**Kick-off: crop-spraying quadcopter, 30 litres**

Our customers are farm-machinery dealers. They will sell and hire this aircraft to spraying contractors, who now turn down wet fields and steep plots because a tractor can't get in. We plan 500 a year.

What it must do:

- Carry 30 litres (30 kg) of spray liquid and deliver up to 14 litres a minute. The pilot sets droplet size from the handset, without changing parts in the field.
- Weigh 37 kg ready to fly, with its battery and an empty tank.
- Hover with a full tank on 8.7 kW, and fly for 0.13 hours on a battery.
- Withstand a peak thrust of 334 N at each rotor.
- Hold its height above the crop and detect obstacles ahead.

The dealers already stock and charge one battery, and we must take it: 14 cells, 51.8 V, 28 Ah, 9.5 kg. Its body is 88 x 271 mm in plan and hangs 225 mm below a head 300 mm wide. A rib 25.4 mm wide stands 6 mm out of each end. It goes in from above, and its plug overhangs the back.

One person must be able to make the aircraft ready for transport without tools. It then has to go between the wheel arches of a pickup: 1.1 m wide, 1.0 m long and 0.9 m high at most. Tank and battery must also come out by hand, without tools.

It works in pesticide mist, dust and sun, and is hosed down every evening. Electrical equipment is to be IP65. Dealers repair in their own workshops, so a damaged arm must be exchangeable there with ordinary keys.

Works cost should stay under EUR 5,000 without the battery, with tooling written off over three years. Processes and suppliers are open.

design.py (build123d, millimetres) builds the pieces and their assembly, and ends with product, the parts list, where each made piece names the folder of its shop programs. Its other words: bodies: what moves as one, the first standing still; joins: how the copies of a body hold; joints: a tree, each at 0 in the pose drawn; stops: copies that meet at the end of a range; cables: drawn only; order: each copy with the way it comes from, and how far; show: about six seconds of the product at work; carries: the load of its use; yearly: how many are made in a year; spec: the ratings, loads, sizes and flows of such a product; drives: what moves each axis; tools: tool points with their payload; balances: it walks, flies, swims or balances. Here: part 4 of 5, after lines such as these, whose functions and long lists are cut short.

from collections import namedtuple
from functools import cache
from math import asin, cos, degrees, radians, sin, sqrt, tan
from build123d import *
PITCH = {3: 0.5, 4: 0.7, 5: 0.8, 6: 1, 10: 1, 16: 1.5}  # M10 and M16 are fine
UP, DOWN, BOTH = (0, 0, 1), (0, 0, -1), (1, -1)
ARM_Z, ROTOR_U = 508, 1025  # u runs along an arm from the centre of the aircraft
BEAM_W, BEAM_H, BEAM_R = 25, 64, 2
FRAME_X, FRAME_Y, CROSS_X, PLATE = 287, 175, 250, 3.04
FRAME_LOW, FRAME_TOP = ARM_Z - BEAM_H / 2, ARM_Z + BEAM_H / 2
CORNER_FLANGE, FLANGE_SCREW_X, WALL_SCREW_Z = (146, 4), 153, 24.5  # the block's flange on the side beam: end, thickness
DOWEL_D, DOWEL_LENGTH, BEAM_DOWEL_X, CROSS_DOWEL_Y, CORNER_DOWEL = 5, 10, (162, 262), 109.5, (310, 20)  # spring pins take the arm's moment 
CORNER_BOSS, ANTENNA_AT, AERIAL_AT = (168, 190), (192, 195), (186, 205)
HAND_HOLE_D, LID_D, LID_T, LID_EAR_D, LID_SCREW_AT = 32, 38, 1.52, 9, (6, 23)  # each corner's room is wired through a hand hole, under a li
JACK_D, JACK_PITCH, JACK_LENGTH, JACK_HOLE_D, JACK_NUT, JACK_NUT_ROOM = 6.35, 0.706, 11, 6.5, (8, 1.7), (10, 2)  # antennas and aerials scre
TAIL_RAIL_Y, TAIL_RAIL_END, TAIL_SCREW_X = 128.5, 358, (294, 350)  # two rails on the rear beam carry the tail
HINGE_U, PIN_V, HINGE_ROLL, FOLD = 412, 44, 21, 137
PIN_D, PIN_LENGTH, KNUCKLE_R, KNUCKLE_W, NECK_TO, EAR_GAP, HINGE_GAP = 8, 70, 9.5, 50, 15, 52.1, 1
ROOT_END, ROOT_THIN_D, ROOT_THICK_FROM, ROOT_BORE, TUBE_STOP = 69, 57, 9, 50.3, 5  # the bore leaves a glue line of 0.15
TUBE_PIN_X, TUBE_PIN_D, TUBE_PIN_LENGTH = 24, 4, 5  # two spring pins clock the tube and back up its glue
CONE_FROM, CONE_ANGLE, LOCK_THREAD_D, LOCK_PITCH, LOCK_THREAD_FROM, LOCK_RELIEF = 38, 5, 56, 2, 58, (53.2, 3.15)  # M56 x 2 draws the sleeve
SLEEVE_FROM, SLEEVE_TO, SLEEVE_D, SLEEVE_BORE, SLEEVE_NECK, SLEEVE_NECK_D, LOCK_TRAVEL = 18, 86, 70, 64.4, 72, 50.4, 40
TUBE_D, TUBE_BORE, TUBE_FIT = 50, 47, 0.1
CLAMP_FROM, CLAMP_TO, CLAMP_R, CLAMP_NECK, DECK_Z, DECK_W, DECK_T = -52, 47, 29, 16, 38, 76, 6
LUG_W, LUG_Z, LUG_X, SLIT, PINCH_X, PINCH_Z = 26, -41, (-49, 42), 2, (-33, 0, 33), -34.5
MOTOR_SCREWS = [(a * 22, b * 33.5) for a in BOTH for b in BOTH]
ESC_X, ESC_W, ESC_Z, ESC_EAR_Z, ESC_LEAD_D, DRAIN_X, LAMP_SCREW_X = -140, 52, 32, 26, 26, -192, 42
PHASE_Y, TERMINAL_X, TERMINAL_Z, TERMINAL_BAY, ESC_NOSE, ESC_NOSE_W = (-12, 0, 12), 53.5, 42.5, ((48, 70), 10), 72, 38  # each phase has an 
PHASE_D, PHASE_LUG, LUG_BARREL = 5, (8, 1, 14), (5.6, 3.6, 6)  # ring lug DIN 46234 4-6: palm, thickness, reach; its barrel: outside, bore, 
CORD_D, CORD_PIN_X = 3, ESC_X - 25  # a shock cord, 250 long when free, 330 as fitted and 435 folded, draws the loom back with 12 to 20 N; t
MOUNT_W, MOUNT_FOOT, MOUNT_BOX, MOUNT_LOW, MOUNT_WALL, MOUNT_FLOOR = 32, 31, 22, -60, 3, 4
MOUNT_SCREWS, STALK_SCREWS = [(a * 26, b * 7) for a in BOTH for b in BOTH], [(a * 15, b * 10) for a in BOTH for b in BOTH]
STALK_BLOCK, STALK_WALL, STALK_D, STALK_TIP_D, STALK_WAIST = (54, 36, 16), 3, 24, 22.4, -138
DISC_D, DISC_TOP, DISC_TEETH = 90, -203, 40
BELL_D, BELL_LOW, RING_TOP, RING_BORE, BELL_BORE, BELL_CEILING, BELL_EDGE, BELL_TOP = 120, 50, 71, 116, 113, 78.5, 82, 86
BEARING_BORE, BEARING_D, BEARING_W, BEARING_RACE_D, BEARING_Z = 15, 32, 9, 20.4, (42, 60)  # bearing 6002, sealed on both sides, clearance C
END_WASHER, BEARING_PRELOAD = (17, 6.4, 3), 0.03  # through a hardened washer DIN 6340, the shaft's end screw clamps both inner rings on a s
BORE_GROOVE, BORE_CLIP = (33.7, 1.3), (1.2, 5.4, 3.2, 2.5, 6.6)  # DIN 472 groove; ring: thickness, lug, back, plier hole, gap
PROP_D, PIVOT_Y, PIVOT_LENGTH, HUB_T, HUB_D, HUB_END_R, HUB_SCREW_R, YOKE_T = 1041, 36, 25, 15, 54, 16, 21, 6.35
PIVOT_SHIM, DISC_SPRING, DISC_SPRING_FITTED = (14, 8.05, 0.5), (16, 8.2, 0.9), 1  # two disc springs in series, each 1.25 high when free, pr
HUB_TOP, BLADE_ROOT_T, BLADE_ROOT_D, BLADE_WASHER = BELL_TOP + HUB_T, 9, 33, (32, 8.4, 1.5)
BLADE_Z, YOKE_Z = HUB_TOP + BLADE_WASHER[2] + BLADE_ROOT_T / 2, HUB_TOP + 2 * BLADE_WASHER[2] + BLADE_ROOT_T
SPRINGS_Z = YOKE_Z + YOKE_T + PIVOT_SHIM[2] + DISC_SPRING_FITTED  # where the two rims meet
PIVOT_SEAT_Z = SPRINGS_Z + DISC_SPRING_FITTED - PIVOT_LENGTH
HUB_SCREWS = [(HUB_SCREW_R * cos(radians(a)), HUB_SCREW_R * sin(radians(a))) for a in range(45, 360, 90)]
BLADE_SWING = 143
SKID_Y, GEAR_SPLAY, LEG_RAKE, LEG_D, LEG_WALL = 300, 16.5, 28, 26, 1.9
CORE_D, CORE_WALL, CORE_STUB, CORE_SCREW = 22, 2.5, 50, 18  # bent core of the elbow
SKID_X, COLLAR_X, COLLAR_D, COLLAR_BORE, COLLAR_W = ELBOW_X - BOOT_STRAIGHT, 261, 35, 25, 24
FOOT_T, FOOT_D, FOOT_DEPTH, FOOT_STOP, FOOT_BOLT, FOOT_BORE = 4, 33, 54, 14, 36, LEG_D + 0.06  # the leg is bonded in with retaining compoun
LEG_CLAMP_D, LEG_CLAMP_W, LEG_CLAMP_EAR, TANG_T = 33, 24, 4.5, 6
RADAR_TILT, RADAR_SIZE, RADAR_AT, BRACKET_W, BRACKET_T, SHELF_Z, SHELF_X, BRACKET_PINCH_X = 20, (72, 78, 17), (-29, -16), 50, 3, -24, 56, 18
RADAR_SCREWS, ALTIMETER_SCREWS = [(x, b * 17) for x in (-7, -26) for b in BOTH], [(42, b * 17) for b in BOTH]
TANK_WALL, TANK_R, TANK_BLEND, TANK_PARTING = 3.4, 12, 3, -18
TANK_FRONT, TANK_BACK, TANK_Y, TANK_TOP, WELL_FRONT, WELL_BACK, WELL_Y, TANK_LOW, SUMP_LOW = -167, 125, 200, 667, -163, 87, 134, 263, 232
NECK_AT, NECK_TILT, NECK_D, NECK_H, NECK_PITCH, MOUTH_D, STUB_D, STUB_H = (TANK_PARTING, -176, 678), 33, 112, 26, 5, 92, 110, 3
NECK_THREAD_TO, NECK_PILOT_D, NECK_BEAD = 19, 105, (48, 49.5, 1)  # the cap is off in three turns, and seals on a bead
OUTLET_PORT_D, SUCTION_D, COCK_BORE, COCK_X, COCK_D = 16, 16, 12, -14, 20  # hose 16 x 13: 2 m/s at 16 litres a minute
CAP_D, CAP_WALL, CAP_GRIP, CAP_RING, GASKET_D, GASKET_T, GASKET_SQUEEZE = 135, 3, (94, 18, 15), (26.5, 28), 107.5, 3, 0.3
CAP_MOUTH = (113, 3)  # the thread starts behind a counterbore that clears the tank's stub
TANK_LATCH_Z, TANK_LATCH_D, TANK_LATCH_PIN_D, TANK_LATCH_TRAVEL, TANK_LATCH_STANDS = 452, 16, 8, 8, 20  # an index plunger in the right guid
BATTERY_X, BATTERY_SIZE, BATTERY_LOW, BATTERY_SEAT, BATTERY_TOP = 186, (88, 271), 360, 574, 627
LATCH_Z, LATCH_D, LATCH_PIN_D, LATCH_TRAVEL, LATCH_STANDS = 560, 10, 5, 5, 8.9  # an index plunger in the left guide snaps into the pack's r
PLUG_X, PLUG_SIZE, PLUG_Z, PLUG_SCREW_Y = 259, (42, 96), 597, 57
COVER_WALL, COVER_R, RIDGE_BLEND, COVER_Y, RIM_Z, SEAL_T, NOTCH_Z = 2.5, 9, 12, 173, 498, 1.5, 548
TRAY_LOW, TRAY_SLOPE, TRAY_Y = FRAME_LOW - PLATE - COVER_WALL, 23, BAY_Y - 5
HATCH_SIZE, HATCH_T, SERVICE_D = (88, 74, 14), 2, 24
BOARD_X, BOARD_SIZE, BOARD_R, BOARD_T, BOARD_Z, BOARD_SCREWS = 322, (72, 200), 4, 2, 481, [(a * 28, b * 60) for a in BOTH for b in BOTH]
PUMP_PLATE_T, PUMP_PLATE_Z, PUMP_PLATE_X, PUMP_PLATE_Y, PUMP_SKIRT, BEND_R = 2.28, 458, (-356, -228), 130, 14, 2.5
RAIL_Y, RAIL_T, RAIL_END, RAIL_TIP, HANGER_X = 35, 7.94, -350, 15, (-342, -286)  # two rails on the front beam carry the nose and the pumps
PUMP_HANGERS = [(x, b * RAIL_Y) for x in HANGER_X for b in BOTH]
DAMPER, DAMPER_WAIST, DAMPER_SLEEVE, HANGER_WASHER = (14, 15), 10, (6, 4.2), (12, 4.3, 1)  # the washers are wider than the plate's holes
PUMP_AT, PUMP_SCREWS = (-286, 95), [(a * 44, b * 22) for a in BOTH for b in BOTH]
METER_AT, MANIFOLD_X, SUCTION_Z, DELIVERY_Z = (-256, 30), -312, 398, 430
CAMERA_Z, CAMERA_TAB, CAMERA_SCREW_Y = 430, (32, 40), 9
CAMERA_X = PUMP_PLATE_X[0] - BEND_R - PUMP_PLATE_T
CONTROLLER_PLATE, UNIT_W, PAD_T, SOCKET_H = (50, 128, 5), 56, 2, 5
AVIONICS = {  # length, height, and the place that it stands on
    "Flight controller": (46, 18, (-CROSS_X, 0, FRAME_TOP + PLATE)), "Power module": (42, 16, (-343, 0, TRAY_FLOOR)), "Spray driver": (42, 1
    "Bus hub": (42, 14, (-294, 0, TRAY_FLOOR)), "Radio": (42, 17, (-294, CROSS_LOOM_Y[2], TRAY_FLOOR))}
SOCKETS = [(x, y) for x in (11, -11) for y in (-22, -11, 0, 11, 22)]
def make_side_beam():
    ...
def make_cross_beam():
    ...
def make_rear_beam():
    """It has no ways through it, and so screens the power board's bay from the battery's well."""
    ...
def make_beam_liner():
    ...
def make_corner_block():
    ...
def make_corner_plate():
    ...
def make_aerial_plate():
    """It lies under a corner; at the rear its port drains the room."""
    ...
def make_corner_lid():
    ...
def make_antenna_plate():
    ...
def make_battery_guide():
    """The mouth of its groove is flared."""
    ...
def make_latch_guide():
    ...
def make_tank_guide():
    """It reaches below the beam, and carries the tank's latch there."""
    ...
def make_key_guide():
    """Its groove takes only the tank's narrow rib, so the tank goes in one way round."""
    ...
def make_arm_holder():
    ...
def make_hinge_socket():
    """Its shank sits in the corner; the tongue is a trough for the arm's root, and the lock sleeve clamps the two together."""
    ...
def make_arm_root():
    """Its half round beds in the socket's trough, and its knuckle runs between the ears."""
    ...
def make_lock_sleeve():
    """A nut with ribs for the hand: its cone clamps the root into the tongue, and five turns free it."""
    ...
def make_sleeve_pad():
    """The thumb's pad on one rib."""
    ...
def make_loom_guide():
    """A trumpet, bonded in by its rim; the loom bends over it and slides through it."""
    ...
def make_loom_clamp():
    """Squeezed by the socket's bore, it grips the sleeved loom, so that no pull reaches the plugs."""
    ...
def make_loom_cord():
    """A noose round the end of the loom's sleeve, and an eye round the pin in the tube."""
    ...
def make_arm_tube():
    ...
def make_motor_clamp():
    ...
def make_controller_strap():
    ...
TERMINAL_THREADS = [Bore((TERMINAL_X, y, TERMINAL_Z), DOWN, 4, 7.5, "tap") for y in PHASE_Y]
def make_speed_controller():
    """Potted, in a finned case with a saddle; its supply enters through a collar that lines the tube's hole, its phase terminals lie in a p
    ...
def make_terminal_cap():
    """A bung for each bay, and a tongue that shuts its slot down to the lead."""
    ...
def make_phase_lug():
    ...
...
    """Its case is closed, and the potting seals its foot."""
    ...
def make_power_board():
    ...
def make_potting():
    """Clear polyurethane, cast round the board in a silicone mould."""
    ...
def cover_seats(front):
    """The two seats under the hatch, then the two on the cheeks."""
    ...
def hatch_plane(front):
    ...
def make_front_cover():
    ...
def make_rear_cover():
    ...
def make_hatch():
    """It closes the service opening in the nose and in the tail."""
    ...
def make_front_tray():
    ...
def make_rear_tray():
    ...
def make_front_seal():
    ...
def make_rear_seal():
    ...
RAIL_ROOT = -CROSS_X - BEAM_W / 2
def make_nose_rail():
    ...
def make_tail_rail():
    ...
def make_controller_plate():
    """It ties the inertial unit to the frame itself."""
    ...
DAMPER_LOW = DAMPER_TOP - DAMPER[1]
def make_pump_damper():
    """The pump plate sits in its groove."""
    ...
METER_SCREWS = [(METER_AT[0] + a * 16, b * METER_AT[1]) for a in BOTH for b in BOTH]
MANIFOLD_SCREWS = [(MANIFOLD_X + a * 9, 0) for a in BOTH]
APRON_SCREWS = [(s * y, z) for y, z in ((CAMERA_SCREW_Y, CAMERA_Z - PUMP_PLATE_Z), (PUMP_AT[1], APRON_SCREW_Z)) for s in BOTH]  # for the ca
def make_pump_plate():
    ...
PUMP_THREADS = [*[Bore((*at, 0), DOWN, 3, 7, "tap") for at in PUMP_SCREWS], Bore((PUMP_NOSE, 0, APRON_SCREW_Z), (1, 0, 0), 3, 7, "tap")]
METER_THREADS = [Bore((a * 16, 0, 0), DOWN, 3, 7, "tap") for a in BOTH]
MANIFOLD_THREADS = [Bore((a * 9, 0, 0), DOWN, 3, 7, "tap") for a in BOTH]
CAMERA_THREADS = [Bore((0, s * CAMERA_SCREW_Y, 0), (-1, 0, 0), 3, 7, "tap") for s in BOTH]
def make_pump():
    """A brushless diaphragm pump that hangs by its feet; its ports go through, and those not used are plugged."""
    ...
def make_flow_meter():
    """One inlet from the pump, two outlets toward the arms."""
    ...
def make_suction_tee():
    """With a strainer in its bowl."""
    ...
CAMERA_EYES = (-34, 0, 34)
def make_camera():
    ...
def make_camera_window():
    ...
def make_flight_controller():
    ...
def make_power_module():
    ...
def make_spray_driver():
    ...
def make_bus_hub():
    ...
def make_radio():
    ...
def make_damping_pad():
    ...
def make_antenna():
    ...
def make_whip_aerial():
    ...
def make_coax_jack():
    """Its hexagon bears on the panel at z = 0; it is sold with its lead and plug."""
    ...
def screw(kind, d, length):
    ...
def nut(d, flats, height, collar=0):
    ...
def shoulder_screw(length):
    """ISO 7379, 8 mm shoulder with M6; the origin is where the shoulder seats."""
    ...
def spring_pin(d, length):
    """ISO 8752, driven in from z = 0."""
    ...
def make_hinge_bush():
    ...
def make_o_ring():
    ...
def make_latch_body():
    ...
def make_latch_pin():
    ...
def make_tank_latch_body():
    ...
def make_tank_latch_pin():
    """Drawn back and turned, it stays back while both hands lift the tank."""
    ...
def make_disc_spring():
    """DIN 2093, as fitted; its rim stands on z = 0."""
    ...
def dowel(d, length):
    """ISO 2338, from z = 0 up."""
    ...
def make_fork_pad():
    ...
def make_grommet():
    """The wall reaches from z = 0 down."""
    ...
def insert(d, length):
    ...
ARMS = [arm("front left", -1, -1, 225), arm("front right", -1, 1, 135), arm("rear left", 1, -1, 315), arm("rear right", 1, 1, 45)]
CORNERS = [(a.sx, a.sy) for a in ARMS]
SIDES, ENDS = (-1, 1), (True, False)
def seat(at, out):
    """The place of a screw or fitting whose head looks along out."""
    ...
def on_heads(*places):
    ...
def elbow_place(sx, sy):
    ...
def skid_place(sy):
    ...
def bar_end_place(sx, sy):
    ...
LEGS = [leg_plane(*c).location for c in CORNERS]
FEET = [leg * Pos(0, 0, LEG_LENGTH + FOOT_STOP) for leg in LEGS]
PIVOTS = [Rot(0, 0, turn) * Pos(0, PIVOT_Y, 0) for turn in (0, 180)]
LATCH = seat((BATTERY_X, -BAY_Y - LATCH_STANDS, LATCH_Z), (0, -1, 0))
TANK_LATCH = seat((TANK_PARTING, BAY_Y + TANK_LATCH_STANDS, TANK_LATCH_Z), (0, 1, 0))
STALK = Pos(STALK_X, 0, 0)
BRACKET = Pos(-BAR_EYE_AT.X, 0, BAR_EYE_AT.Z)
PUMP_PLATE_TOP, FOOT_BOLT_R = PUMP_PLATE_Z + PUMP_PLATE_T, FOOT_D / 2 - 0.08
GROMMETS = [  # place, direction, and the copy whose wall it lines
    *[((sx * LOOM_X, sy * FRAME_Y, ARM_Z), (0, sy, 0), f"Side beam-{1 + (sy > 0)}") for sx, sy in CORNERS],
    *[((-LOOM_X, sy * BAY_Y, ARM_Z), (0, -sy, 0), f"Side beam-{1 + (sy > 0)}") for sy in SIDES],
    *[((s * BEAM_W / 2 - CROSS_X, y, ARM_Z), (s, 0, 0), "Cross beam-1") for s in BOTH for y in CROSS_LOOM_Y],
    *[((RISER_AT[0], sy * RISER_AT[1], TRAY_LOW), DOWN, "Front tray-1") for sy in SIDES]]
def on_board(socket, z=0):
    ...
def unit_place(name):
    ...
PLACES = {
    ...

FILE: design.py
    "Phase lug": on_heads(*[Pos(ESC_X + TERMINAL_X, y, TERMINAL_Z) for y in PHASE_Y]),
    "Terminal screw": on_heads(*[Pos(ESC_X + TERMINAL_X, y, TERMINAL_Z + PHASE_LUG[1]) for y in PHASE_Y]),
    "Terminal cap": on_heads(Pos(ESC_X, 0, 0)),
    "Motor clamp": on_heads(),
    "Pinch screw": on_heads(*[seat((x, -LUG_W / 2, PINCH_Z), (0, -1, 0)) for x in PINCH_X]),
    "Arm lamp": on_heads(Pos(CLAMP_TO, 0, 0)),
    "Lamp screw": on_heads(*[seat((LAMP_SCREW_X, s * CLAMP_R, 0), (0, s, 0)) for s in BOTH]),
    "Motor base": on_heads(),
    "Motor screw": on_heads(*[seat((*at, DECK_Z - DECK_T), DOWN) for at in MOTOR_SCREWS]),
    "Bearing outer ring": on_heads(*[Pos(0, 0, z) for z in BEARING_Z]),
    "Bearing inner ring": on_heads(*[Pos(0, 0, z) for z in BEARING_Z]),
    "Bearing spacer": on_heads(Pos(0, 0, BEARING_Z[0] + BEARING_W)),
    "Inner spacer": on_heads(Pos(0, 0, BEARING_Z[0] + BEARING_W)),
    "Bore circlip": on_heads(Pos(0, 0, BEARING_Z[0] - BORE_GROOVE[1] + 0.05)),
    "Stator": on_heads(),
    "Magnet ring": on_heads(),
    "Motor bell": on_heads(),
    "Motor shaft": on_heads(),
    "End washer": on_heads(seat((0, 0, BEARING_Z[0]), DOWN)),
    "End screw": on_heads(seat((0, 0, BEARING_Z[0] - END_WASHER[2]), DOWN)),
    "Propeller hub": on_heads(),
    "Hub screw": on_heads(*[Pos(*at, HUB_TOP - HUB_RECESSES[0].depth) for at in HUB_SCREWS]),
    "Blade washer": on_heads(*[p * Pos(0, 0, z) for z in (HUB_TOP, YOKE_Z - BLADE_WASHER[2]) for p in PIVOTS]),
    "Left blade": [a.head * p * Pos(0, 0, BLADE_Z) for a in ARMS if a.hand > 0 for p in PIVOTS],
    "Right blade": [a.head * p * Pos(0, 0, BLADE_Z) for a in ARMS if a.hand < 0 for p in PIVOTS],
    "Blade yoke": on_heads(Pos(0, 0, YOKE_Z)),
    "Pivot screw": on_heads(*[p * Pos(0, 0, PIVOT_SEAT_Z) for p in PIVOTS]),
    "Pivot washer": on_heads(*[p * Pos(0, 0, YOKE_Z + YOKE_T) for p in PIVOTS]),
    "Disc spring": on_heads(*[p * seat((0, 0, SPRINGS_Z), way) for way in (DOWN, UP) for p in PIVOTS]),
    "Pivot nut": on_heads(*[p * seat((0, 0, PIVOT_NUT_Z), DOWN) for p in PIVOTS]),
    "Stalk mount": on_heads(STALK),

    "Mount screw": on_heads(*[STALK * seat((*at, LUG_Z - MOUNT_WALL), DOWN) for at in MOUNT_SCREWS]),
    "Hose bush": on_heads(STALK * Pos(0, 0, MOUNT_LOW)),
    "Stalk": on_heads(STALK),
    "Stalk screw": on_heads(*[STALK * seat((*at, MOUNT_LOW - STALK_WALL), DOWN) for at in STALK_SCREWS]),
    "Atomiser body": on_heads(STALK),
    "Atomiser disc": on_heads(STALK),
    "Atomiser screw": on_heads(*[STALK * seat(hole.at, -Vector(hole.way)) for hole in ATOMISER_THREADS]),
    "Skid": [skid_place(sy) for sy in SIDES],
    "Skid collar": [skid_place(sy) * Pos(0, 0, SKID_X + sx * COLLAR_X - COLLAR_W / 2) for sx, sy in CORNERS],
    "Elbow core": [elbow_place(*c) for c in CORNERS],
    "Elbow boot": [elbow_place(*c) for c in CORNERS],
    "Elbow screw": [elbow_place(*c) * Pos(Vector(hole.at) + (0, 0, (LEG_D - CORE_D) / 2)) for c in CORNERS for hole in CORE_HOLES],
    "Leg": LEGS,
    "Right leg socket": [foot for foot, a in zip(FEET, ARMS) if a.hand > 0],
    "Left leg socket": [foot for foot, a in zip(FEET, ARMS) if a.hand < 0],
    "Leg bolt": [foot * seat((-FOOT_BOLT_R, 0, -FOOT_BOLT), (-1, 0, 0)) for foot in FEET],
    "Leg nut": [foot * seat((FOOT_BOLT_R, 0, -FOOT_BOLT), (1, 0, 0)) for foot in FEET],
    "Leg clamp": [clamp_plane(*c).location for c in CORNERS],
    "Clamp screw": [clamp_plane(*c).location * seat(LEG_CLAMP_HOLES[0].at, (0, -1, 0)) for c in CORNERS],
    "Clamp bolt": [clamp_plane(*c).location * seat(CLAMP_BOLT_WAY * LEG_CLAMP_D / 2, CLAMP_BOLT_WAY) for c in CORNERS],
    "Clamp nut": [clamp_plane(*c).location * seat(CLAMP_BOLT_WAY * -LEG_CLAMP_D / 2, -CLAMP_BOLT_WAY) for c in CORNERS],
    "Bar end": [bar_end_place(*c) for c in CORNERS],
    "Crossbar": [seat((sx * BAR_EYE_AT.X, -BAR_LENGTH / 2, BAR_EYE_AT.Z), (0, 1, 0)) for sx in SIDES],
    "Radar bracket": [BRACKET],
    "Bracket screw": [BRACKET * Pos(BRACKET_PINCH_X, s * 14, 5) for s in BOTH],
    "Obstacle radar": [BRACKET * RADAR_FACE],
    "Radome screw": [BRACKET * RADAR_FACE * Pos(*hole.at) for hole in RADAR_FACE_THREADS],
    "Terrain radar": [BRACKET],
    "Radar screw": [*[BRACKET * RADAR_FACE * seat((*at, -BRACKET_T), DOWN) for at in RADAR_SCREWS], *[BRACKET * Pos(*at, SHELF_Z) for at in ALTIMETER_SCREWS]],
    "Nose rail": [Plane.XZ.offset(-sy * RAIL_Y - RAIL_T / 2).location for sy in SIDES],
    "Tail rail": [Plane.XZ.offset(-sy * TAIL_RAIL_Y - RAIL_T / 2).location for sy in SIDES],
    "Rail screw": [seat((b * (RAIL_ROOT + BEAM_W), sy * y, ARM_Z + s * WALL_SCREW_Z), (b, 0, 0)) for b, y in zip(BOTH, (RAIL_Y, TAIL_RAIL_Y)) for sy in SIDES for s in BOTH],
    "Controller plate": [Pos(-CROSS_X, 0, FRAME_TOP)],
    "Plate screw": [Pos(-CROSS_X, s * PLUG_SCREW_Y, FRAME_TOP + PLATE) for s in BOTH],
    "Front tray": [Location()],
    "Rear tray": [Location()],
    "Front seal": [Location()],
    "Rear seal": [Location()],
    "Front cover": [Location()],
    "Rear cover": [Location()],
    "Hatch": [hatch_plane(front).location for front in ENDS],
    "Cover insert": [s.offset(-COVER_WALL - 0.1).location for front in ENDS for s in cover_seats(front)],
    "Hatch screw": [s.offset(HATCH_T).location for front in ENDS for s in cover_seats(front)[:2]],
    "Cover screw": [s.location for front in ENDS for s in cover_seats(front)[2:]],
    "Damping pad": [Pos(*at) for *_, at in AVIONICS.values()],
    **{name: [unit_place(name)] for name in AVIONICS},
    "Antenna": [Pos(-ANTENNA_AT[0], sy * ANTENNA_AT[1], FRAME_TOP + PLATE + LID_T) for sy in SIDES],
    "Whip aerial": [Pos(-AERIAL_AT[0], sy * AERIAL_AT[1], FRAME_LOW - PLATE) for sy in SIDES],
    "Power board": [Pos(BOARD_X, 0, BOARD_Z)],
    "Board screw": [Pos(BOARD_X + x, y, BOARD_TOP) for x, y in BOARD_SCREWS],
    "Potting": [Pos(BOARD_X, 0, BOARD_Z)],
    **{f"{name} {half}": on_board(socket) for name, socket in zip(("Feed", "Motor", "Branch"), BOARD_SOCKETS) for half in ("socket", "plug")},
    **{name: on_board(FUSE_HOLDER) for name in ("Fuse holder", "Fuse cap")},
    "Motor fuse": on_board(MOTOR_FUSE),
    **{name: [place] for name, place in zip(("Spray fuse", "Avionics fuse"), on_board(FUSE_HOLDER, FUSE_HOLDER.size[2] - FUSE_SUNK))},
    "Battery socket": [Pos(PLUG_X, 0, 0)],
    "Socket seal": [Pos(PLUG_X, 0, PLUG_Z)],
    "Socket jaw": [Pos(PLUG_X, s * POLE_Y, 0) for s in BOTH],
    "Socket screw": [Pos(CROSS_X, s * PLUG_SCREW_Y, PLUG_TOP) for s in BOTH],
    "Battery": [Location()],
    "Battery blade": [Pos(PLUG_X, s * POLE_Y, 0) for s in BOTH],
    "Pump damper": [Pos(*at, 0) for at in PUMP_HANGERS],
    "Damper sleeve": [Pos(*at, DAMPER_LOW) for at in PUMP_HANGERS],
    "Hanger washer": [seat((*at, z), DOWN) for z in (TRAY_LOW, DAMPER_LOW) for at in PUMP_HANGERS],
    "Hanger screw": [seat((*at, DAMPER_LOW - HANGER_WASHER[2]), DOWN) for at in PUMP_HANGERS],
    "Pump plate": [Pos(0, 0, PUMP_PLATE_Z)],
    "Pump": [Pos(PUMP_AT[0], sy * PUMP_AT[1], PUMP_PLATE_Z) for sy in SIDES],
    "Flow meter": [Pos(METER_AT[0], sy * METER_AT[1], PUMP_PLATE_Z) for sy in SIDES],
    "Suction tee": [Pos(MANIFOLD_X, 0, PUMP_PLATE_Z)],
    "Pump screw": [Pos(*at, PUMP_PLATE_TOP) for at in (*METER_SCREWS, *MANIFOLD_SCREWS, *[(PUMP_AT[0] + x, sy * PUMP_AT[1] + y) for sy in SIDES for x, y in PUMP_SCREWS])],
    "Apron screw": [seat((CAMERA_X, y, PUMP_PLATE_Z + z), (-1, 0, 0)) for y, z in APRON_SCREWS[2:]],
    "Camera": [Pos(CAMERA_X, 0, CAMERA_Z)],
    "Camera window": [Pos(CAMERA_X - 28, y, CAMERA_Z) for y in CAMERA_EYES],
    "Camera screw": [seat((CAMERA_X + PUMP_PLATE_T, s * CAMERA_SCREW_Y, CAMERA_Z), (1, 0, 0)) for s in BOTH],
    "Tank": [Location()],
    "Tank lug": [Pos(TANK_PARTING, WELL_Y, TANK_LATCH_Z)],
    "Tank outlet": [Pos(*TANK_PORTS[0].at)],
    "Cock plug": [Pos(*TANK_PORTS[0].at)],
    "Drain plug": [Pos(*TANK_PORTS[1].at)],
    "Tank breather": [Pos(*TANK_PORTS[2].at)],
    "Filler neck": [NECK],
    "Filler cap": [NECK],
    "Cap gasket": [NECK * Pos(0, 0, CAP_CEILING - GASKET_T)],
}
SCREWS = {  # standard, thread, length; all that go into tapped metal get medium thread locker
    "Top screw": ("ISO7380", 4, 8), "Under screw": ("ISO7380", 4, 8), "Tray screw": ("ISO7380", 4, 10), "Foot screw": ("ISO7380", 4, 12), "Shank screw": ("ISO7380", 5, 14),
    "Guide screw": ("ISO7380", 4, 10), "Holder screw": ("ISO7380", 4, 8), "Flange screw": ("ISO7380", 4, 8), "Strap screw": ("ISO4762", 3, 14), "Pinch screw": ("ISO4762", 4, 25),
    "Motor screw": ("ISO4762", 4, 12), "Hub screw": ("ISO4762", 4, 14), "Mount screw": ("ISO4762", 3, 10), "Stalk screw": ("ISO7380", 3, 8), "Elbow screw": ("ISO7380", 4, 25),
    "Leg bolt": ("ISO7380", 5, 40), "Clamp screw": ("ISO7380", 4, 16), "Bracket screw": ("ISO7380", 4, 12), "Radar screw": ("ISO7380", 3, 8), "Cover screw": ("ISO7380", 3, 8),
    "Hatch screw": ("ISO7380", 3, 10), "Lamp screw": ("ISO7380", 3, 12), "Terminal screw": ("ISO7380", 4, 6), "End screw": ("ISO7380", 6, 12), "Atomiser screw": ("ISO7380", 3, 8),
    "Clamp bolt": ("ISO7380", 4, 40), "Rail screw": ("ISO7380", 4, 35), "Plate screw": ("ISO7380", 4, 8), "Radome screw": ("ISO7380", 3, 6),
    "Board screw": ("TAPPING", 2.9, 9.5), "Socket screw": ("ISO7380", 4, 8), "Hanger screw": ("ISO4762", 4, 25), "Pump screw": ("ISO7380", 3, 8), "Camera screw": ("ISO7380", 3, 8),
    "Apron screw": ("ISO7380", 3, 8), "Lid screw": ("ISO7380", 3, 6), "Pad screw": ("ISO7380", 3, 6), "Loom peg": ("ISO7380", 4, 16)}


def placed(name, piece=None):
    piece = screw(*SCREWS[name]) if piece is None else piece
    return [place * piece for place in PLACES[name]]


if __name__ == "__main__":
    assembly = Compound(children=[
        *placed("Side beam", make_side_beam()),  # Side beam
        *placed("Cross beam", make_cross_beam()),  # Cross beam
        *placed("Rear beam", make_rear_beam()),  # Rear beam
        *placed("Beam liner", make_beam_liner()),  # Beam liner
        *placed("Corner block", make_corner_block()),  # Corner block
        *placed("Flange screw"),  # Flange screw
        *placed("Antenna plate", make_antenna_plate()),  # Antenna plate
        *placed("Aerial plate", make_aerial_plate()),  # Aerial plate
        *placed("Corner plate", make_corner_plate()),  # Corner plate
        *placed("Corner lid", make_corner_lid()),  # Corner lid
        *placed("Lid screw"),  # Lid screw
        *placed("Frame pin", spring_pin(DOWEL_D, DOWEL_LENGTH)),  # Frame pin
        *placed("Top screw"),  # Top screw
        *placed("Under screw"),  # Under screw
        *placed("Tray screw"),  # Tray screw
        *placed("Coax jack", make_coax_jack()),  # Coax jack
        *placed("Jack nut", nut(JACK_D, *JACK_NUT)),  # Jack nut
        *placed("Grommet", make_grommet()),  # Grommet
        *placed("Foot screw"),  # Foot screw
        *placed("Shank screw"),  # Shank screw
        *placed("Key guide", make_key_guide()),  # Key guide
        *placed("Tank guide", make_tank_guide()),  # Tank guide
        *placed("Latch guide", make_latch_guide()),  # Latch guide
        *placed("Battery guide", make_battery_guide()),  # Battery guide
        *placed("Latch nut", nut(LATCH_D, 16, 5)),  # Latch nut
        *placed("Latch body", make_latch_body()),  # Latch body
        *placed("Latch pin", make_latch_pin()),  # Latch pin
        *placed("Tank latch nut", nut(TANK_LATCH_D, 24, 8)),  # Tank latch nut
        *placed("Tank latch body", make_tank_latch_body()),  # Tank latch body
        *placed("Tank latch pin", make_tank_latch_pin()),  # Tank latch pin
        *placed("Guide screw"),  # Guide screw
        *placed("Arm holder", make_arm_holder()),  # Arm holder
        *placed("Holder screw"),  # Holder screw
        *placed("Fork pad", make_fork_pad()),  # Fork pad
        *placed("Hinge socket", make_hinge_socket()),  # Hinge socket
        *placed("Loom guide", make_loom_guide()),  # Loom guide
        *placed("Loom clamp", make_loom_clamp()),  # Loom clamp
        *placed("Loom peg"),  # Loom peg
        *placed("Loom cord", make_loom_cord()),  # Loom cord
        *placed("Cord pin", dowel(CORD_D, TUBE_D)),  # Cord pin
        *placed("Hinge pin", shoulder_screw(PIN_LENGTH)),  # Hinge pin
        *placed("Hinge washer", ring(12, 6.4, 1.6)),  # Hinge washer
        *placed("Hinge nut", nut(6, 10, 5.2, 1.8)),  # Hinge nut
        *placed("Arm root", make_arm_root()),  # Arm root
        *placed("Hinge bush", make_hinge_bush()),  # Hinge bush
        *placed("Lock sleeve", make_lock_sleeve()),  # Lock sleeve
        *placed("Sleeve pad", make_sleeve_pad()),  # Sleeve pad
        *placed("Pad screw"),  # Pad screw
        *placed("Sleeve ring", make_o_ring()),  # Sleeve ring
        *placed("Tube pin", spring_pin(TUBE_PIN_D, TUBE_PIN_LENGTH)),  # Tube pin
        *placed("Arm tube", make_arm_tube()),  # Arm tube
        *placed("Controller strap", make_controller_strap()),  # Controller strap
        *placed("Speed controller", make_speed_controller()),  # Speed controller
        *placed("Strap screw"),  # Strap screw
        *placed("Phase lug", make_phase_lug()),  # Phase lug
        *placed("Terminal screw"),  # Terminal screw
        *placed("Terminal cap", make_terminal_cap()),  # Terminal cap
        *placed("Motor clamp", make_motor_clamp()),  # Motor clamp
        *placed("Pinch screw"),  # Pinch screw
        *placed("Arm lamp", make_arm_lamp()),  # Arm lamp
        *placed("Lamp screw"),  # Lamp screw
        *placed("Motor base", make_motor_base()),  # Motor base
        *placed("Motor screw"),  # Motor screw
        *placed("Bearing outer ring", make_bearing_outer()),  # Bearing outer ring
        *placed("Bearing inner ring", make_bearing_inner()),  # Bearing inner ring
        *placed("Bearing spacer", make_bearing_spacer()),  # Bearing spacer
        *placed("Inner spacer", make_inner_spacer()),  # Inner spacer
        *placed("Bore circlip", make_bore_circlip()),  # Bore circlip
        *placed("Stator", make_stator()),  # Stator
        *placed("Magnet ring", make_magnet_ring()),  # Magnet ring
        *placed("Motor bell", make_motor_bell()),  # Motor bell
        *placed("Motor shaft", make_motor_shaft()),  # Motor shaft
        *placed("End washer", ring(*END_WASHER)),  # End washer
        *placed("End screw"),  # End screw
        *placed("Propeller hub", make_propeller_hub()),  # Propeller hub
        *placed("Hub screw"),  # Hub screw
        *placed("Blade washer", ring(*BLADE_WASHER)),  # Blade washer
        *placed("Left blade", make_left_blade()),  # Left blade
        *placed("Right blade", make_right_blade()),  # Right blade
        *placed("Blade yoke", make_blade_yoke()),  # Blade yoke
        *placed("Pivot screw", shoulder_screw(PIVOT_LENGTH)),  # Pivot screw
        *placed("Pivot washer", ring(*PIVOT_SHIM)),  # Pivot washer
        *placed("Disc spring", make_disc_spring()),  # Disc spring
        *placed("Pivot nut", nut(6, 10, 5.2, 1.8)),  # Pivot nut
        *placed("Stalk mount", make_stalk_mount()),  # Stalk mount
        *placed("Mount screw"),  # Mount screw
        *placed("Hose bush", make_hose_bush()),  # Hose bush
        *placed("Stalk", make_stalk()),  # Stalk
        *placed("Stalk screw"),  # Stalk screw
        *placed("Atomiser body", make_atomiser_body()),  # Atomiser body
        *placed("Atomiser disc", make_atomiser_disc()),  # Atomiser disc
        *placed("Atomiser screw"),  # Atomiser screw
        *placed("Skid", make_skid()),  # Skid
        *placed("Skid collar", make_skid_collar()),  # Skid collar
        *placed("Elbow core", make_elbow_core()),  # Elbow core
        *placed("Elbow boot", make_elbow_boot()),  # Elbow boot
        *placed("Elbow screw"),  # Elbow screw
        *placed("Leg", make_leg()),  # Leg
        *placed("Right leg socket", make_right_leg_socket()),  # Right leg socket
        *placed("Left leg socket", make_left_leg_socket()),  # Left leg socket
        *placed("Leg bolt"),  # Leg bolt
        *placed("Leg nut", nut(5, 8, 4.7, 1.5)),  # Leg nut
        *placed("Leg clamp", make_leg_clamp()),  # Leg clamp
        *placed("Clamp screw"),  # Clamp screw
        *placed("Clamp bolt"),  # Clamp bolt
        *placed("Clamp nut", nut(4, 7, 3.2, 1.8)),  # Clamp nut
        *placed("Bar end", make_bar_end()),  # Bar end
        *placed("Crossbar", make_crossbar()),  # Crossbar
        *placed("Radar bracket", make_radar_bracket()),  # Radar bracket
        *placed("Bracket screw"),  # Bracket screw
        *placed("Obstacle radar", make_obstacle_radar()),  # Obstacle radar
        *placed("Radome screw"),  # Radome screw
        *placed("Terrain radar", make_terrain_radar()),  # Terrain radar
        *placed("Radar screw"),  # Radar screw
        *placed("Nose rail", make_nose_rail()),  # Nose rail
        *placed("Tail rail", make_tail_rail()),  # Tail rail
        *placed("Rail screw"),  # Rail screw
        *placed("Controller plate", make_controller_plate()),  # Controller plate
        *placed("Plate screw"),  # Plate screw
        *placed("Front tray", make_front_tray()),  # Front tray
        *placed("Rear tray", make_rear_tray()),  # Rear tray
        *placed("Front seal", make_front_seal()),  # Front seal
        *placed("Rear seal", make_rear_seal()),  # Rear seal
        *placed("Front cover", make_front_cover()),  # Front cover
        *placed("Rear cover", make_rear_cover()),  # Rear cover
        *placed("Hatch", make_hatch()),  # Hatch
        *placed("Cover insert", insert(3, 4)),  # Cover insert
        *placed("Hatch screw"),  # Hatch screw
        *placed("Cover screw"),  # Cover screw
        *placed("Damping pad", make_damping_pad()),  # Damping pad
        *placed("Flight controller", make_flight_controller()),  # Flight controller
        *placed("Power module", make_power_module()),  # Power module
        *placed("Spray driver", make_spray_driver()),  # Spray driver
        *placed("Bus hub", make_bus_hub()),  # Bus hub
        *placed("Radio", make_radio()),  # Radio
        *placed("Antenna", make_antenna()),  # Antenna
        *placed("Whip aerial", make_whip_aerial()),  # Whip aerial
        *placed("Power board", make_power_board()),  # Power board
        *placed("Board screw"),  # Board screw
        *placed("Potting", make_potting()),  # Potting
        *placed("Feed socket", board_socket(FEED_SOCKET)),  # Feed socket
        *placed("Feed plug", board_plug(FEED_SOCKET)),  # Feed plug
        *placed("Motor socket", board_socket(MOTOR_SOCKET)),  # Motor socket
        *placed("Motor plug", board_plug(MOTOR_SOCKET)),  # Motor plug
        *placed("Branch socket", board_socket(BRANCH_SOCKET)),  # Branch socket
        *placed("Branch plug", board_plug(BRANCH_SOCKET)),  # Branch plug
        *placed("Fuse holder", make_fuse_holder()),  # Fuse holder
        *placed("Spray fuse", make_blade_fuse()),  # Spray fuse
        *placed("Avionics fuse", make_blade_fuse()),  # Avionics fuse
        *placed("Fuse cap", make_fuse_cap()),  # Fuse cap
        *placed("Motor fuse", make_motor_fuse()),  # Motor fuse
        *placed("Battery socket", make_battery_socket()),  # Battery socket
        *placed("Socket seal", make_socket_seal()),  # Socket seal
        *placed("Socket jaw", make_socket_jaw()),  # Socket jaw
        *placed("Socket screw"),  # Socket screw
        *placed("Battery", make_battery()),  # Battery
        *placed("Battery blade", make_battery_blade()),  # Battery blade
        *placed("Pump damper", make_pump_damper()),  # Pump damper
        *placed("Damper sleeve", ring(*DAMPER_SLEEVE, DAMPER[1])),  # Damper sleeve
        *placed("Hanger washer", ring(*HANGER_WASHER)),  # Hanger washer
        *placed("Hanger screw"),  # Hanger screw
        *placed("Pump plate", make_pump_plate()),  # Pump plate
        *placed("Pump", make_pump()),  # Pump
        *placed("Flow meter", make_flow_meter()),  # Flow meter
        *placed("Suction tee", make_suction_tee()),  # Suction tee
        *placed("Pump screw"),  # Pump screw
        *placed("Apron screw"),  # Apron screw
        *placed("Camera", make_camera()),  # Camera
        *placed("Camera window", make_camera_window()),  # Camera window
        *placed("Camera screw"),  # Camera screw
        *placed("Tank", make_tank()),  # Tank
        *placed("Tank lug", make_tank_lug()),  # Tank lug
        *placed("Tank outlet", make_tank_outlet()),  # Tank outlet
        *placed("Cock plug", make_cock_plug()),  # Cock plug
        *placed("Drain plug", make_drain_plug()),  # Drain plug
        *placed("Tank breather", make_tank_breather()),  # Tank breather
        *placed("Filler neck", make_filler_neck()),  # Filler neck
        *placed("Filler cap", make_filler_cap()),  # Filler cap
        *placed("Cap gasket", make_cap_gasket()),  # Cap gasket
    ])


# ---------------------------------------------------------------- the product

def every(*names):
    return [f"{name}-{k + 1}" for name in names for k in range(len(PLACES[name]))]

def share(k, *names, of=4):
    """The copies of these pieces that belong to the k-th arm or corner, or to the k-th of two sides or ends."""
    return [copy for name in names for n in [len(PLACES[name]) // of] for copy in every(name)[k * n:(k + 1) * n]]


def one(k, name):
    return f"{name}-{k + 1}"


def point(place, at=(0, 0, 0)):
    return [round(v, 3) for v in (place * Pos(*at)).position]


def way(place, along):
    return [round(v, 5) for v in (place * Pos(*along)).position - place.position]


def blades(k):
    same = [a.hand for a in ARMS[:k]].count(ARMS[k].hand)
    return share(same, "Left blade" if ARMS[k].hand > 0 else "Right blade", of=2)


def leg_socket_of(k):
    return one([a.hand for a in ARMS[:k]].count(ARMS[k].hand), "Right leg socket" if ARMS[k].hand > 0 else "Left leg socket")


def made(name, material, finish, **more):
    return {name: {"folder": name.lower().replace(" ", "_"), "material": material, "finish": finish, **more}}


def bought(name, what, finish, grams, material=None, **more):
    return {name: {"bought": what, "finish": finish, "grams": grams, **({"material": material} if material else {}), **more}}


def thread(male, d, pitch, start, end):
    return {"male": male, "d": d, "pitch": pitch, "from": list(start), "to": list(end)}


def tapped(bores):
    return [thread(False, b.d, PITCH[b.d], b.at, Vector(b.at) + Vector(b.way) * b.depth) for b in bores]


ALLOY, PROFILE, SHEET, NYLON = "aluminium 6061-T6", "aluminium 6063-T6", "aluminium 5052-H32", "PA6-GF30"
ANODISED, BLACK, YELLOW, NATURAL, RUBBER = "black anodised", "#232325 plastic", "#f4ec2c plastic", "#d4d4d2 plastic", "black rubber"
MOTOR = "frameless outrunner motor 11118, 95 rpm/V, 51.8 V, 85 A, 150 A peak, windings and lead joints cast in resin"
ATOMISER = "centrifugal atomiser with brushless motor, driver, anti-drip valve and brass inserts, 51.8 V 160 W, 9000 rpm, PWM input"
BATTERY = "plug-in lithium battery 14S 51.8 V 28 Ah, 340 A, 560 A for 5 s, cased, with shrouded contacts, management board on CAN, protection, thermistor and switch"
BATTERY_SOCKET = "anti-spark blade socket 400 A, 600 A for 10 s, with drained bays, gasket, CAN contacts and sealed lead entries"
FEED_PAIR, MOTOR_PAIR, BRANCH_PAIR = [f"two-pole board socket and crimp plug, keyed and sealed, 80 V {rating}" for rating in ("400 A, 600 A for 10 s", "150 A", "40 A")]
FUSE_PAIR = "board holder for a blade fuse ISO 8820-3 C, 80 V 40 A, with sealing cap"
JACK = "SMA bulkhead jack, on a coaxial lead with an MMCX plug"
TANK_LATCH_NAME = "index plunger M16x1.5, pin 8, travel 8, with rest position"
LATCH_NAME = "index plunger M10x1, pin 5, travel 5, no rest position"
COCK = "weld-on tank cock, quarter turn, bore 12, with elbow, 16 mm push-in"
SHOULDER_THREAD = [thread(True, 6, 1, (0, 0, -2.6), (0, 0, -11))]

PIECES = {
    **made("Side beam", PROFILE, ANODISED), **made("Cross beam", PROFILE, ANODISED), **made("Rear beam", PROFILE, ANODISED), **made("Beam liner", "rubber EPDM", RUBBER), **made("Corner block", ALLOY, ANODISED),
    **made("Corner plate", ALLOY, ANODISED), **made("Antenna plate", ALLOY, ANODISED), **made("Aerial plate", ALLOY, ANODISED), **made("Corner lid", ALLOY, ANODISED),
    **made("Tank guide", PROFILE, ANODISED), **made("Key guide", PROFILE, ANODISED), **made("Battery guide", PROFILE, ANODISED), **made("Latch guide", PROFILE, ANODISED), **made("Arm holder", NYLON, BLACK),
    **made("Hinge socket", ALLOY, ANODISED), **made("Arm root", ALLOY, ANODISED, threads=[thread(True, LOCK_THREAD_D, LOCK_PITCH, (LOCK_THREAD_FROM, 0, 0), (ROOT_END, 0, 0))]),
    **made("Lock sleeve", ALLOY, ANODISED, threads=[thread(False, LOCK_THREAD_D, LOCK_PITCH, (LOCK_THREAD_FROM, 0, 0), (SLEEVE_NECK, 0, 0))]),
    **made("Sleeve pad", "ASA", BLACK), **made("Loom guide", "PA6", BLACK), **made("Loom clamp", "rubber EPDM", RUBBER),
    **made("Motor clamp", ALLOY, ANODISED), **made("Controller strap", ALLOY, ANODISED), **made("Stalk mount", PROFILE, ANODISED),
    **made("Hose bush", "rubber EPDM", RUBBER), **made("Stalk", NYLON, BLACK),
    **made("Motor base", ALLOY, ANODISED), **made("Bearing spacer", ALLOY, "aluminium"), **made("Inner spacer", ALLOY, "aluminium"),
    **made("Motor bell", ALLOY, ANODISED), **made("Motor shaft", "stainless steel 303", "stainless steel"),
    **made("Propeller hub", ALLOY, ANODISED), **made("Blade yoke", ALLOY, "grey anodised"),
    **made("Skid", ALLOY, ANODISED), **made("Leg", ALLOY, ANODISED), **made("Skid collar", "rubber EPDM", RUBBER), **made("Elbow core", ALLOY, "aluminium"), **made("Elbow boot", "rubber EPDM", RUBBER),
    **made("Right leg socket", "aluminium A380", "black powder coat"), **made("Left leg socket", "aluminium A380", "black powder coat"),
    **made("Leg clamp", ALLOY, ANODISED), **made("Bar end", ALLOY, ANODISED), **made("Crossbar", ALLOY, ANODISED), **made("Radar bracket", PROFILE, ANODISED),
    **made("Front cover", "ASA", YELLOW), **made("Rear cover", "ASA", YELLOW), **made("Front tray", NYLON, BLACK), **made("Rear tray", NYLON, BLACK), **made("Hatch", "ASA", BLACK),
    **made("Nose rail", ALLOY, ANODISED), **made("Tail rail", ALLOY, ANODISED), **made("Controller plate", ALLOY, ANODISED), **made("Pump plate", SHEET, ANODISED), **made("Power board", "FR4", "green"),
    **made("Tank", "HDPE", NATURAL), **made("Tank lug", "HDPE", NATURAL), **made("Filler neck", "HDPE", NATURAL, threads=[thread(True, NECK_D, NECK_PITCH, (0, 0, STUB_H), (0, 0, NECK_THREAD_TO))]),
    **made("Filler cap", "PP", BLACK, threads=[thread(False, NECK_D, NECK_PITCH, (0, 0, CAP_MOUTH[1]), (0, 0, NECK_H))]), **made("Cap gasket", "foam", RUBBER),  # closed-cell EPDM sponge
    **bought("Arm tube", "carbon fibre tube 50 x 47, cut, chamfered and drilled", "#3a3b3d plastic", 240, "carbon fibre"),
    **bought("Stator", MOTOR, "#40281c paint", 750), **bought("Magnet ring", MOTOR, "#2b2c2e paint", 215),
    **{name: {"bought": "BEARING 6002"} for name in ("Bearing outer ring", "Bearing inner ring")},
    **bought("End washer", "heavy washer DIN 6340 M6, 17 x 3, hardened and tempered, zinc steel", "zinc steel", 4.59, "steel C45"),
    **bought("Hanger washer", "large or penny washer ISO7093 M4, 12 x 1, stainless", "stainless steel", 0.78, "stainless steel 304"),
    **bought("Bore circlip", "bore circlip DIN 472 32 x 1.2, groove 33.7 x 1.3", "blackened spring steel", 2.277, "spring steel"),
    **bought("Damper sleeve", "aluminium round spacer M4 x 15, plain, outside 6", "plain aluminium", 0.6, "aluminium"),
    **bought("Pump damper", "anti-vibration grommet 14 x 15, for a 10 mm hole, 50 Shore A", RUBBER, 1.9, "rubber EPDM", flexible=True),
    **bought("Frame pin", "slotted spring pin ISO 8752 5 x 10, stainless", "stainless steel", 0.9, "stainless spring steel 301"),
    **bought("Tube pin", "slotted spring pin ISO 8752 4 x 5, stainless", "stainless steel", 0.3, "stainless spring steel 301"),
    **bought("Left blade", "folding propeller blade 41 inch, left-hand, bushed root", "#353638 plastic", 150, "carbon-filled nylon"),
    **bought("Right blade", "folding propeller blade 41 inch, right-hand, bushed root", "#353638 plastic", 150, "carbon-filled nylon"),
    **bought("Speed controller", "brushless speed controller 14S 150 A, potted, CAN, with phase terminals M4 in separate bays", ANODISED, 260, threads=tapped(TERMINAL_THREADS)),
    **bought("Terminal cap", "sealing cap for the phase terminals", RUBBER, 5, "silicone"), **bought("Phase lug", "crimp ring lug DIN 46234 4-6, 6 mm2, M4, tinned", "tin", 1.4, "copper"),
    **bought("Loom cord", "shock cord 3 mm, polyester braid on rubber, 250 long between its loops", RUBBER, 2.5, "rubber"), "Cord pin": {"bought": "ISO2338 3x50", "finish": "stainless steel"},
    **bought("Arm lamp", "navigation lamp 12 V 2 W, tube end cap with brass inserts", BLACK, 40, threads=tapped(LAMP_THREADS)),
    **bought("Atomiser body", ATOMISER, BLACK, 130, threads=tapped(ATOMISER_THREADS)), **bought("Atomiser disc", ATOMISER, BLACK, 110),
    **bought("Hinge pin", "shoulder screw 8 x 70, M6, ISO 7379, 12.9, zinc flake coated", "zinc steel", 35, "alloy steel 12.9", threads=SHOULDER_THREAD),
    **bought("Pivot screw", "shoulder screw 8 x 25, M6, ISO 7379, 12.9, zinc flake coated", "zinc steel", 17.1, "alloy steel 12.9", threads=SHOULDER_THREAD),
    **bought("Hinge bush", "flanged composite bush 8 x 10 x 9.5, flange 15", "tin-plated steel", 2.75, "mild steel strip with sintered bronze and PTFE lining"),
    **bought("Blade washer", "ptfe thrust washer 8.4 x 32 x 1.5, glass-filled", "white plastic", 2.5, "ptfe"),
    **bought("Latch body", LATCH_NAME, "stainless steel", 10, "stainless steel 303", threads=[thread(True, LATCH_D, PITCH[LATCH_D], (0, 0, -1), (0, 0, -17))]),
    **bought("Latch pin", LATCH_NAME, BLACK, 10, "stainless steel 303"),
    **bought("Tank latch body", TANK_LATCH_NAME, "stainless steel", 35, "stainless steel 303", threads=[thread(True, TANK_LATCH_D, PITCH[TANK_LATCH_D], (0, 0, -1), (0, 0, -26))]),
    **bought("Tank latch pin", TANK_LATCH_NAME, BLACK, 35, "stainless steel 303"),
    **bought("Disc spring", "disc spring DIN 2093 A, 16 x 8.2 x 0.9, 1010 N, stainless", "stainless steel", 1.05, "stainless spring steel 301"),
    **bought("Pivot washer", "shim ring 8 x 14 x 0.5, stainless, DIN 988", "stainless steel", 0.4, "stainless spring steel 301"),
    **bought("Grommet", "rubber grommet for a 35 mm hole, 35 x 28, 1.5 mm panel", RUBBER, 5.3, "rubber EPDM", flexible=True),
    **{name: {"bought": f"ISO10511 M{d}"} for name, d in (("Hinge nut", 6), ("Pivot nut", 6), ("Leg nut", 5), ("Clamp nut", 4))}, "Hinge washer": {"bought": "ISO7089 M6"},
    "Latch nut": {"bought": "ISO4035 M10x1"}, "Tank latch nut": {"bought": "ISO4035 M16x1.5"}, "Cover insert": {"bought": "INSERT M3x4"}, "Sleeve ring": {"bought": "ORING 50x2"},
    **bought("Fork pad", "domed bumper 16 x 8, 70 Shore A", RUBBER, 1.3, "rubber EPDM"), **bought("Potting", "two-part polyurethane potting compound, water-clear, 70 Shore A, 130 C, poured", "clear", 96, "polyurethane rubber"),
    **{name: {"bought": f"{kind} {'M' * (kind != 'TAPPING')}{d}x{length}", "finish": "stainless steel"} for name, (kind, d, length) in SCREWS.items()},
    **bought("Front seal", "self-adhesive sponge strip 2.5 x 2", RUBBER, 1, "foam"), **bought("Rear seal", "self-adhesive sponge strip 2.5 x 2", RUBBER, 1, "foam"),
    **bought("Damping pad", "double-sided foam damping pad 34 x 50 x 2", "grey foam", 1, "foam"),
    **bought("Flight controller", "flight controller with inertial unit, barometer, compass and two-antenna satellite receiver, CAN, 12 V 5 W, IP65", BLACK, 90),
    **bought("Power module", "converter for the avionics, 14S in, 12 V 8 A out, IP65", BLACK, 60),
    **bought("Spray driver", "spray driver on CAN, 14S 40 A, 6 switched and fused outputs with PWM, off when disarmed, IP65", BLACK, 70),
    **bought("Bus hub", "CAN bus hub, 10 ports, 12 V, IP65", BLACK, 45), **bought("Radio", "control and video radio 2.4 GHz, 12 V 4 W, IP65", BLACK, 70),
    **bought("Antenna", "helical satellite antenna, SMA", BLACK, 30, threads=[thread(False, JACK_D, JACK_PITCH, (0, 0, JACK_NUT_ROOM[1]), (0, 0, JACK_LENGTH))]),
    **bought("Whip aerial", "whip aerial 2.4 GHz, SMA", BLACK, 10, threads=[thread(False, JACK_D, JACK_PITCH, (0, 0, -JACK_NUT_ROOM[1]), (0, 0, -JACK_LENGTH))]),
    **bought("Coax jack", JACK, "gold", 3, "brass", threads=[thread(True, JACK_D, JACK_PITCH, (0, 0, 0), (0, 0, JACK_LENGTH))]),
    **bought("Jack nut", "panel nut 1/4-36 for an SMA jack", "gold", 0.4, "brass", threads=[thread(False, JACK_D, JACK_PITCH, (0, 0, 0), (0, 0, JACK_NUT[1]))]),
    **bought("Camera", "pilot's camera with two lamps, 12 V 8 W, IP65", BLACK, 95, threads=tapped(CAMERA_THREADS)), **bought("Camera window", "lens cover 18 mm", "#cfd3d6 plastic", 1, "PC"),
    **bought("Obstacle radar", "obstacle radar 24 GHz, 12 V 2 W, CAN, IP67", BLACK, 110, threads=tapped(RADAR_THREADS + RADAR_FACE_THREADS)),
    **bought("Terrain radar", "terrain radar 24 GHz, 12 V 2 W, CAN, IP67", BLACK, 80, threads=tapped(ALTIMETER_THREADS)),
    **bought("Pump", "brushless diaphragm pump 8 l/min, 44 to 60.9 V, 150 W, PWM input", BLACK, 480, threads=tapped(PUMP_THREADS)),
    **bought("Flow meter", "turbine flow meter 0.5 to 10 l/min with twin outlet, 12 V", "#b9bbbd plastic", 45, threads=tapped(METER_THREADS)),
    **bought("Suction tee", "line strainer with tee, push-in, 16 mm in and twice 12 mm out", BLACK, 40, threads=tapped(MANIFOLD_THREADS)),
    **bought("Tank outlet", COCK, BLACK, 14, "HDPE"), **bought("Cock plug", COCK, BLACK, 6, "PP"),
    **bought("Drain plug", "weld-on tank drain with plug and float switch", "#9a9a9a plastic", 20, "HDPE"),
    **bought("Tank breather", "weld-on two-way tank breather, opens inward at 5 mbar, 20 l/min, and outward at 20 mbar", NATURAL, 3, "HDPE"),
    **bought("Battery", BATTERY, "#c4c4c2 plastic", 9452), **bought("Socket jaw", BATTERY, "copper", 35, "copper"),
    **bought("Battery socket", BATTERY_SOCKET, BLACK, 90, "PBT-GF30"), **bought("Battery blade", BATTERY_SOCKET, "copper", 38, "copper"), **bought("Socket seal", BATTERY_SOCKET, RUBBER, 1, "foam"),
    **bought("Feed socket", FEED_PAIR, BLACK, 42, "PBT-GF30"), **bought("Feed plug", FEED_PAIR, BLACK, 48, "PBT-GF30"),
    **bought("Motor socket", MOTOR_PAIR, BLACK, 11, "PBT-GF30"), **bought("Motor plug", MOTOR_PAIR, BLACK, 13, "PBT-GF30"),
    **bought("Branch socket", BRANCH_PAIR, BLACK, 3.5, "PBT-GF30"), **bought("Branch plug", BRANCH_PAIR, BLACK, 4, "PBT-GF30"),
    **bought("Fuse holder", FUSE_PAIR, BLACK, 4.5, "PBT-GF30"), **bought("Fuse cap", FUSE_PAIR, RUBBER, 2.5, "silicone"),
    **bought("Spray fuse", "blade fuse ISO 8820-3 C, 40 A 80 V", "orange plastic", 1.5), **bought("Avionics fuse", "blade fuse ISO 8820-3 C, 5 A 80 V", "tan plastic", 1.5),
    **bought("Motor fuse", "board fuse 150 A 80 V, in a closed case with solder pins", BLACK, 6),
}

BODIES, JOINTS, STOPS, DRIVES = {"frame": every("Side beam")}, [], [], []
PLATES, BOARD_PARTS = every("Corner plate", "Aerial plate"), every("Feed socket", "Motor socket", "Branch socket", "Fuse holder", "Motor fuse")
JOINS = [
    *[[pad, one(k // 2, "Arm holder"), "glue"] for k, pad in enumerate(every("Fork pad"))],  # with rubber-toughened cyanoacrylate
    *[[one(k, "Elbow boot"), one(k, "Elbow core"), "overmould"] for k in range(4)],
    *[[one(k, "Skid collar"), one(k % 2, "Skid"), "press"] for k in range(4)],
    *[[one(k, "Leg clamp"), one(k, "Leg"), "clamp"] for k in range(4)],
    *[[one(k, "Bar end"), one(k // 2, "Crossbar"), "glue"] for k in range(4)],
    *[[one(k, "Damping pad"), other, "glue"] for k, name in enumerate(AVIONICS) for other in (one(0, name), "Front tray-1" if k else "Controller plate-1")],
    *[[pin, plate, "press"] for plate, pins in zip(PLATES, [share(n, "Frame pin", of=8) for n in range(8)]) for pin in pins],
    *[[one(n, "Beam liner"), one(n, "Side beam"), "glue"] for n in range(2)], *[[one(k, "Leg"), leg_socket_of(k), "glue"] for k in range(4)],
    *[[damper, "Pump plate-1", "snap"] for damper in every("Pump damper")], ["Potting-1", "Power board-1", "glue"], *[[part, "Power board-1", "solder"] for part in BOARD_PARTS],
    *[[copy, holder, "press"] for copy, holder in zip(every("Spray fuse", "Avionics fuse", "Fuse cap"), 2 * every("Fuse holder"))], ["Socket seal-1", "Battery socket-1", "glue"],
    *[[bush, tray_copy, "press"] for tray_copy, bushes in (("Front tray-1", every("Cover insert")[:4]), ("Rear tray-1", every("Cover insert")[4:])) for bush in bushes],  # knurled and set hot
    *[[grommet, wall, "snap"] for grommet, (_, _, wall) in zip(every("Grommet"), GROMMETS)],
    *[[window, "Camera-1", "glue"] for window in every("Camera window")], *[[pole, "Battery socket-1", "glue"] for pole in every("Battery blade")],  # both come sealed or potted in their unit
    ["Radar bracket-1", "Crossbar-1", "clamp"], ["Front seal-1", "Front tray-1", "glue"], ["Rear seal-1", "Rear tray-1", "glue"], ["Cap gasket-1", "Filler cap-1", "press"],
    *[[fitting, "Tank-1", "weld"] for fitting in every("Filler neck", "Tank outlet", "Drain plug", "Tank breather", "Tank lug")]]


def joint(name, kind, on, copies, at, axis, **more):
    BODIES[name] = copies
    JOINTS.append({"name": name, "type": kind, "on": on, "moves": name, "at": at, "axis": axis, **more})


UNLOCKED, COCK_SHUT = 360 * LOCK_TRAVEL // LOCK_PITCH, 90


def stowed(a):
    """What is set by hand before an arm folds: the sleeve unscrewed and drawn back, and both blades laid along the tube."""
    lean = a.hand * (9 if a.sx < 0 else 0)
    return {f"{a.name} lock": UNLOCKED, f"{a.name} blade 1": 90 + lean, f"{a.name} blade 2": lean - 90}


for k, a in enumerate(ARMS):
    fold, lock, rotor = (f"{a.name} {word}" for word in ("arm", "lock", "rotor"))
    root, tube_copy, sleeve, socket, base, bell = (one(k, name) for name in ("Arm root", "Arm tube", "Lock sleeve", "Hinge socket", "Motor base", "Motor bell"))
    socket_guide, root_guide = share(k, "Loom guide")
    holder = (k + 2) % 4  # the other corner of this side; its arm folds first if it is the rear one
    # The sleeve holds the arm open; folded, it is held by the pads of its fork
    joint(fold, "hinge", "frame", share(k, "Arm root", "Hinge bush", "Tube pin", "Arm tube", "Controller strap", "Speed controller", "Strap screw", "Terminal screw", "Terminal cap", "Motor clamp", "Pinch screw",
                                        "Arm lamp", "Lamp screw", "Motor base", "Motor screw", "Bearing outer ring", "Bearing spacer", "Bore circlip", "Stator", "Stalk mount", "Mount screw", "Hose bush",
                                        "Stalk", "Stalk screw", "Atomiser body", "Atomiser screw", "Phase lug", "Cord pin", "Loom cord") + [root_guide],
          point(a.hinge, (0, PIN_V, 0)), way(a.hinge, UP), range=[0, FOLD], after={**stowed(a), **({**stowed(ARMS[holder]), f"{ARMS[holder].name} arm": FOLD} if a.sx < 0 else {})}, holds_by=[sleeve, socket])
    joint(lock, "screw", fold, share(k, "Lock sleeve", "Sleeve ring", "Sleeve pad", "Pad screw"), point(a.hinge), way(a.hinge, (1, 0, 0)), pitch=LOCK_PITCH, range=[0, UNLOCKED], comes_out=True, holds_by=[one(k, "Sleeve ring"), tube_copy])
    joint(rotor, "hinge", fold, share(k, "Motor bell", "Magnet ring", "Motor shaft", "Bearing inner ring", "Inner spacer", "End washer", "End screw", "Propeller hub", "Hub screw", "Blade washer", "Blade yoke",
                                      "Pivot screw", "Pivot washer", "Disc spring", "Pivot nut"), point(a.head, (0, 0, BELL_LOW)), list(UP))
    for n, (blade, pivot) in enumerate(zip(blades(k), PIVOTS)):
        joint(f"{a.name} blade {n + 1}", "hinge", rotor, [blade], point(a.head * pivot, (0, 0, BLADE_Z)), list(UP), range=[-BLADE_SWING, BLADE_SWING], holds_by=[share(k, "Blade washer")[2 + n], blade])
    joint(f"{a.name} atomiser", "hinge", fold, share(k, "Atomiser disc"), point(a.head * STALK, (0, 0, DISC_TOP)), list(UP))
    STOPS += [{"joint": fold, "at": 0, "between": [root, socket]}, {"joint": fold, "at": FOLD, "between": [tube_copy, one(holder, "Arm holder")]}, {"joint": lock, "at": 0, "between": [sleeve, socket]}]
    DRIVES += [{"joint": rotor, "by": [one(k, "Stator"), one(k, "Magnet ring")], "rated": 8.5, "peak": 15, "speed": 21000, "brake": False},
               {"joint": f"{a.name} atomiser", "by": [one(k, "Atomiser body"), one(k, "Atomiser disc")], "rated": 0.14, "peak": 0.28, "speed": 54000, "brake": False}]
    JOINS += [[tube_copy, root, "glue"], *[[copy, root, "press"] for copy in share(k, "Hinge bush", "Tube pin")], [one(k, "Motor clamp"), tube_copy, "clamp"], [one(k, "Controller strap"), tube_copy, "clamp"],
              [one(k, "Bore circlip"), base, "snap"], *[[race, base, "press"] for race in share(k, "Bearing outer ring")], [one(k, "Stator"), base, "glue"], [one(k, "Magnet ring"), bell, "glue"],
              [one(k, "Motor shaft"), bell, "press"], *[[race, one(k, "Motor shaft"), "press"] for race in share(k, "Bearing inner ring")], [one(k, "Hose bush"), one(k, "Stalk mount"), "press"],
              [socket_guide, socket, "glue"], [root_guide, root, "glue"], [one(k, "Loom clamp"), socket, "press"], [one(k, "Loom cord"), one(k, "Cord pin"), "tie"], [one(k, "Terminal cap"), one(k, "Speed controller"), "press"]]

joint("tank latch", "slide", "frame", every("Tank latch pin"), point(TANK_LATCH), way(TANK_LATCH, UP), range=[0, TANK_LATCH_TRAVEL], holds_by=["Tank latch pin-1", "Tank latch body-1"])
joint("tank", "slide", "frame", every("Tank", "Filler neck", "Tank outlet", "Drain plug", "Tank breather", "Tank lug"), [TANK_PARTING, 0, FRAME_TOP], list(UP), range=[0, 320], comes_out=True,
      after={"tank latch": TANK_LATCH_TRAVEL}, holds_by=["Tank latch pin-1", "Tank lug-1"])  # the cock is shut, and hose and float lead are unplugged, first
joint("cock", "hinge", "tank", every("Cock plug"), point(PLACES["Cock plug"][0], (COCK_X, 0, 0)), [0, -1, 0], range=[0, COCK_SHUT], holds_by=["Cock plug-1", "Tank outlet-1"])
joint("filler cap", "screw", "tank", every("Filler cap", "Cap gasket"), point(NECK), way(NECK, UP), pitch=NECK_PITCH, range=[0, 360 * (NECK_H + 1) // NECK_PITCH], comes_out=True)
joint("battery latch", "slide", "frame", every("Latch pin"), point(LATCH), way(LATCH, UP), range=[0, LATCH_TRAVEL], holds_by=["Latch pin-1", "Latch body-1"])
joint("battery", "slide", "frame", every("Battery", "Socket jaw"), [BATTERY_X, 0, BATTERY_SEAT], list(UP), range=[0, 240], comes_out=True, after={"battery latch": LATCH_TRAVEL}, holds_by=["Latch pin-1", "Battery-1"])
STOPS += [{"joint": "tank", "at": 0, "between": ["Tank-1", "Side beam-1"]}, {"joint": "battery", "at": 0, "between": ["Battery-1", "Battery guide-1"]},
          *[{"joint": "cock", "at": at, "between": ["Cock plug-1", "Tank outlet-1"]} for at in (0, COCK_SHUT)]]


def lead(d, finish, *corners):
    """A cable or hose through (body, point) corners, bent at a little over three diameters."""
    points = [Vector(at) for _, at in corners]
    runs = [(q - p).normalized() for p, q in zip(points, points[1:])]
    through = [(corners[0][0], points[0], runs[0])]
    for (body, _), at, before, after in zip(corners[1:], points[1:], runs, runs[1:]):
        reach = 3.1 * d * tan(radians(before.get_angle(after) / 2))
        through += [(body, at - before * reach, before), (body, at + after * reach, after)] if reach > 1 else [(body, at, (before + after).normalized())]
    through.append((corners[-1][0], points[-1], runs[-1]))
    return {"d": d, "finish": finish, "through": [[body, [round(v, 1) for v in at], [round(v, 3) for v in along]] for body, at, along in through]}


def fixed(*points):
    return [("frame", at) for at in points]


OVER_Z = 586  # the flight controller's leads come down from here


def plug(name, n, x=None):
    """The last corners of a lead that ends in the n-th socket of a unit; from x in the bay behind the cross beam, it passes that beam's way, else it comes from above."""
    _, high, (_, y, _) = AVIONICS[name]
    end, z = Vector(point(unit_place(name), (*SOCKETS[n], high + SOCKET_H))), ARM_Z + 2 + 8 * (SOCKETS[n][0] < 0)
    way_y = y + SOCKETS[n][1] / 4
    return fixed(*([(x, way_y, z), (-CROSS_X - 14, way_y, z)] if x else []), (end.X, end.Y, z if x else OVER_Z), end)


def plug_tails(socket, n):
    """Where plus and minus leave the n-th plug of a kind on the power board."""
    return [Vector(BOARD_X + x, y, BOARD_TOP + 2 * socket.size[2]) for x, y in poles(socket, n)]


def on_arm(a, *points):
    return [(f"{a.name} arm", point(a.head, at)) for at in points]


HINGE_X = HINGE_U - ROTOR_U
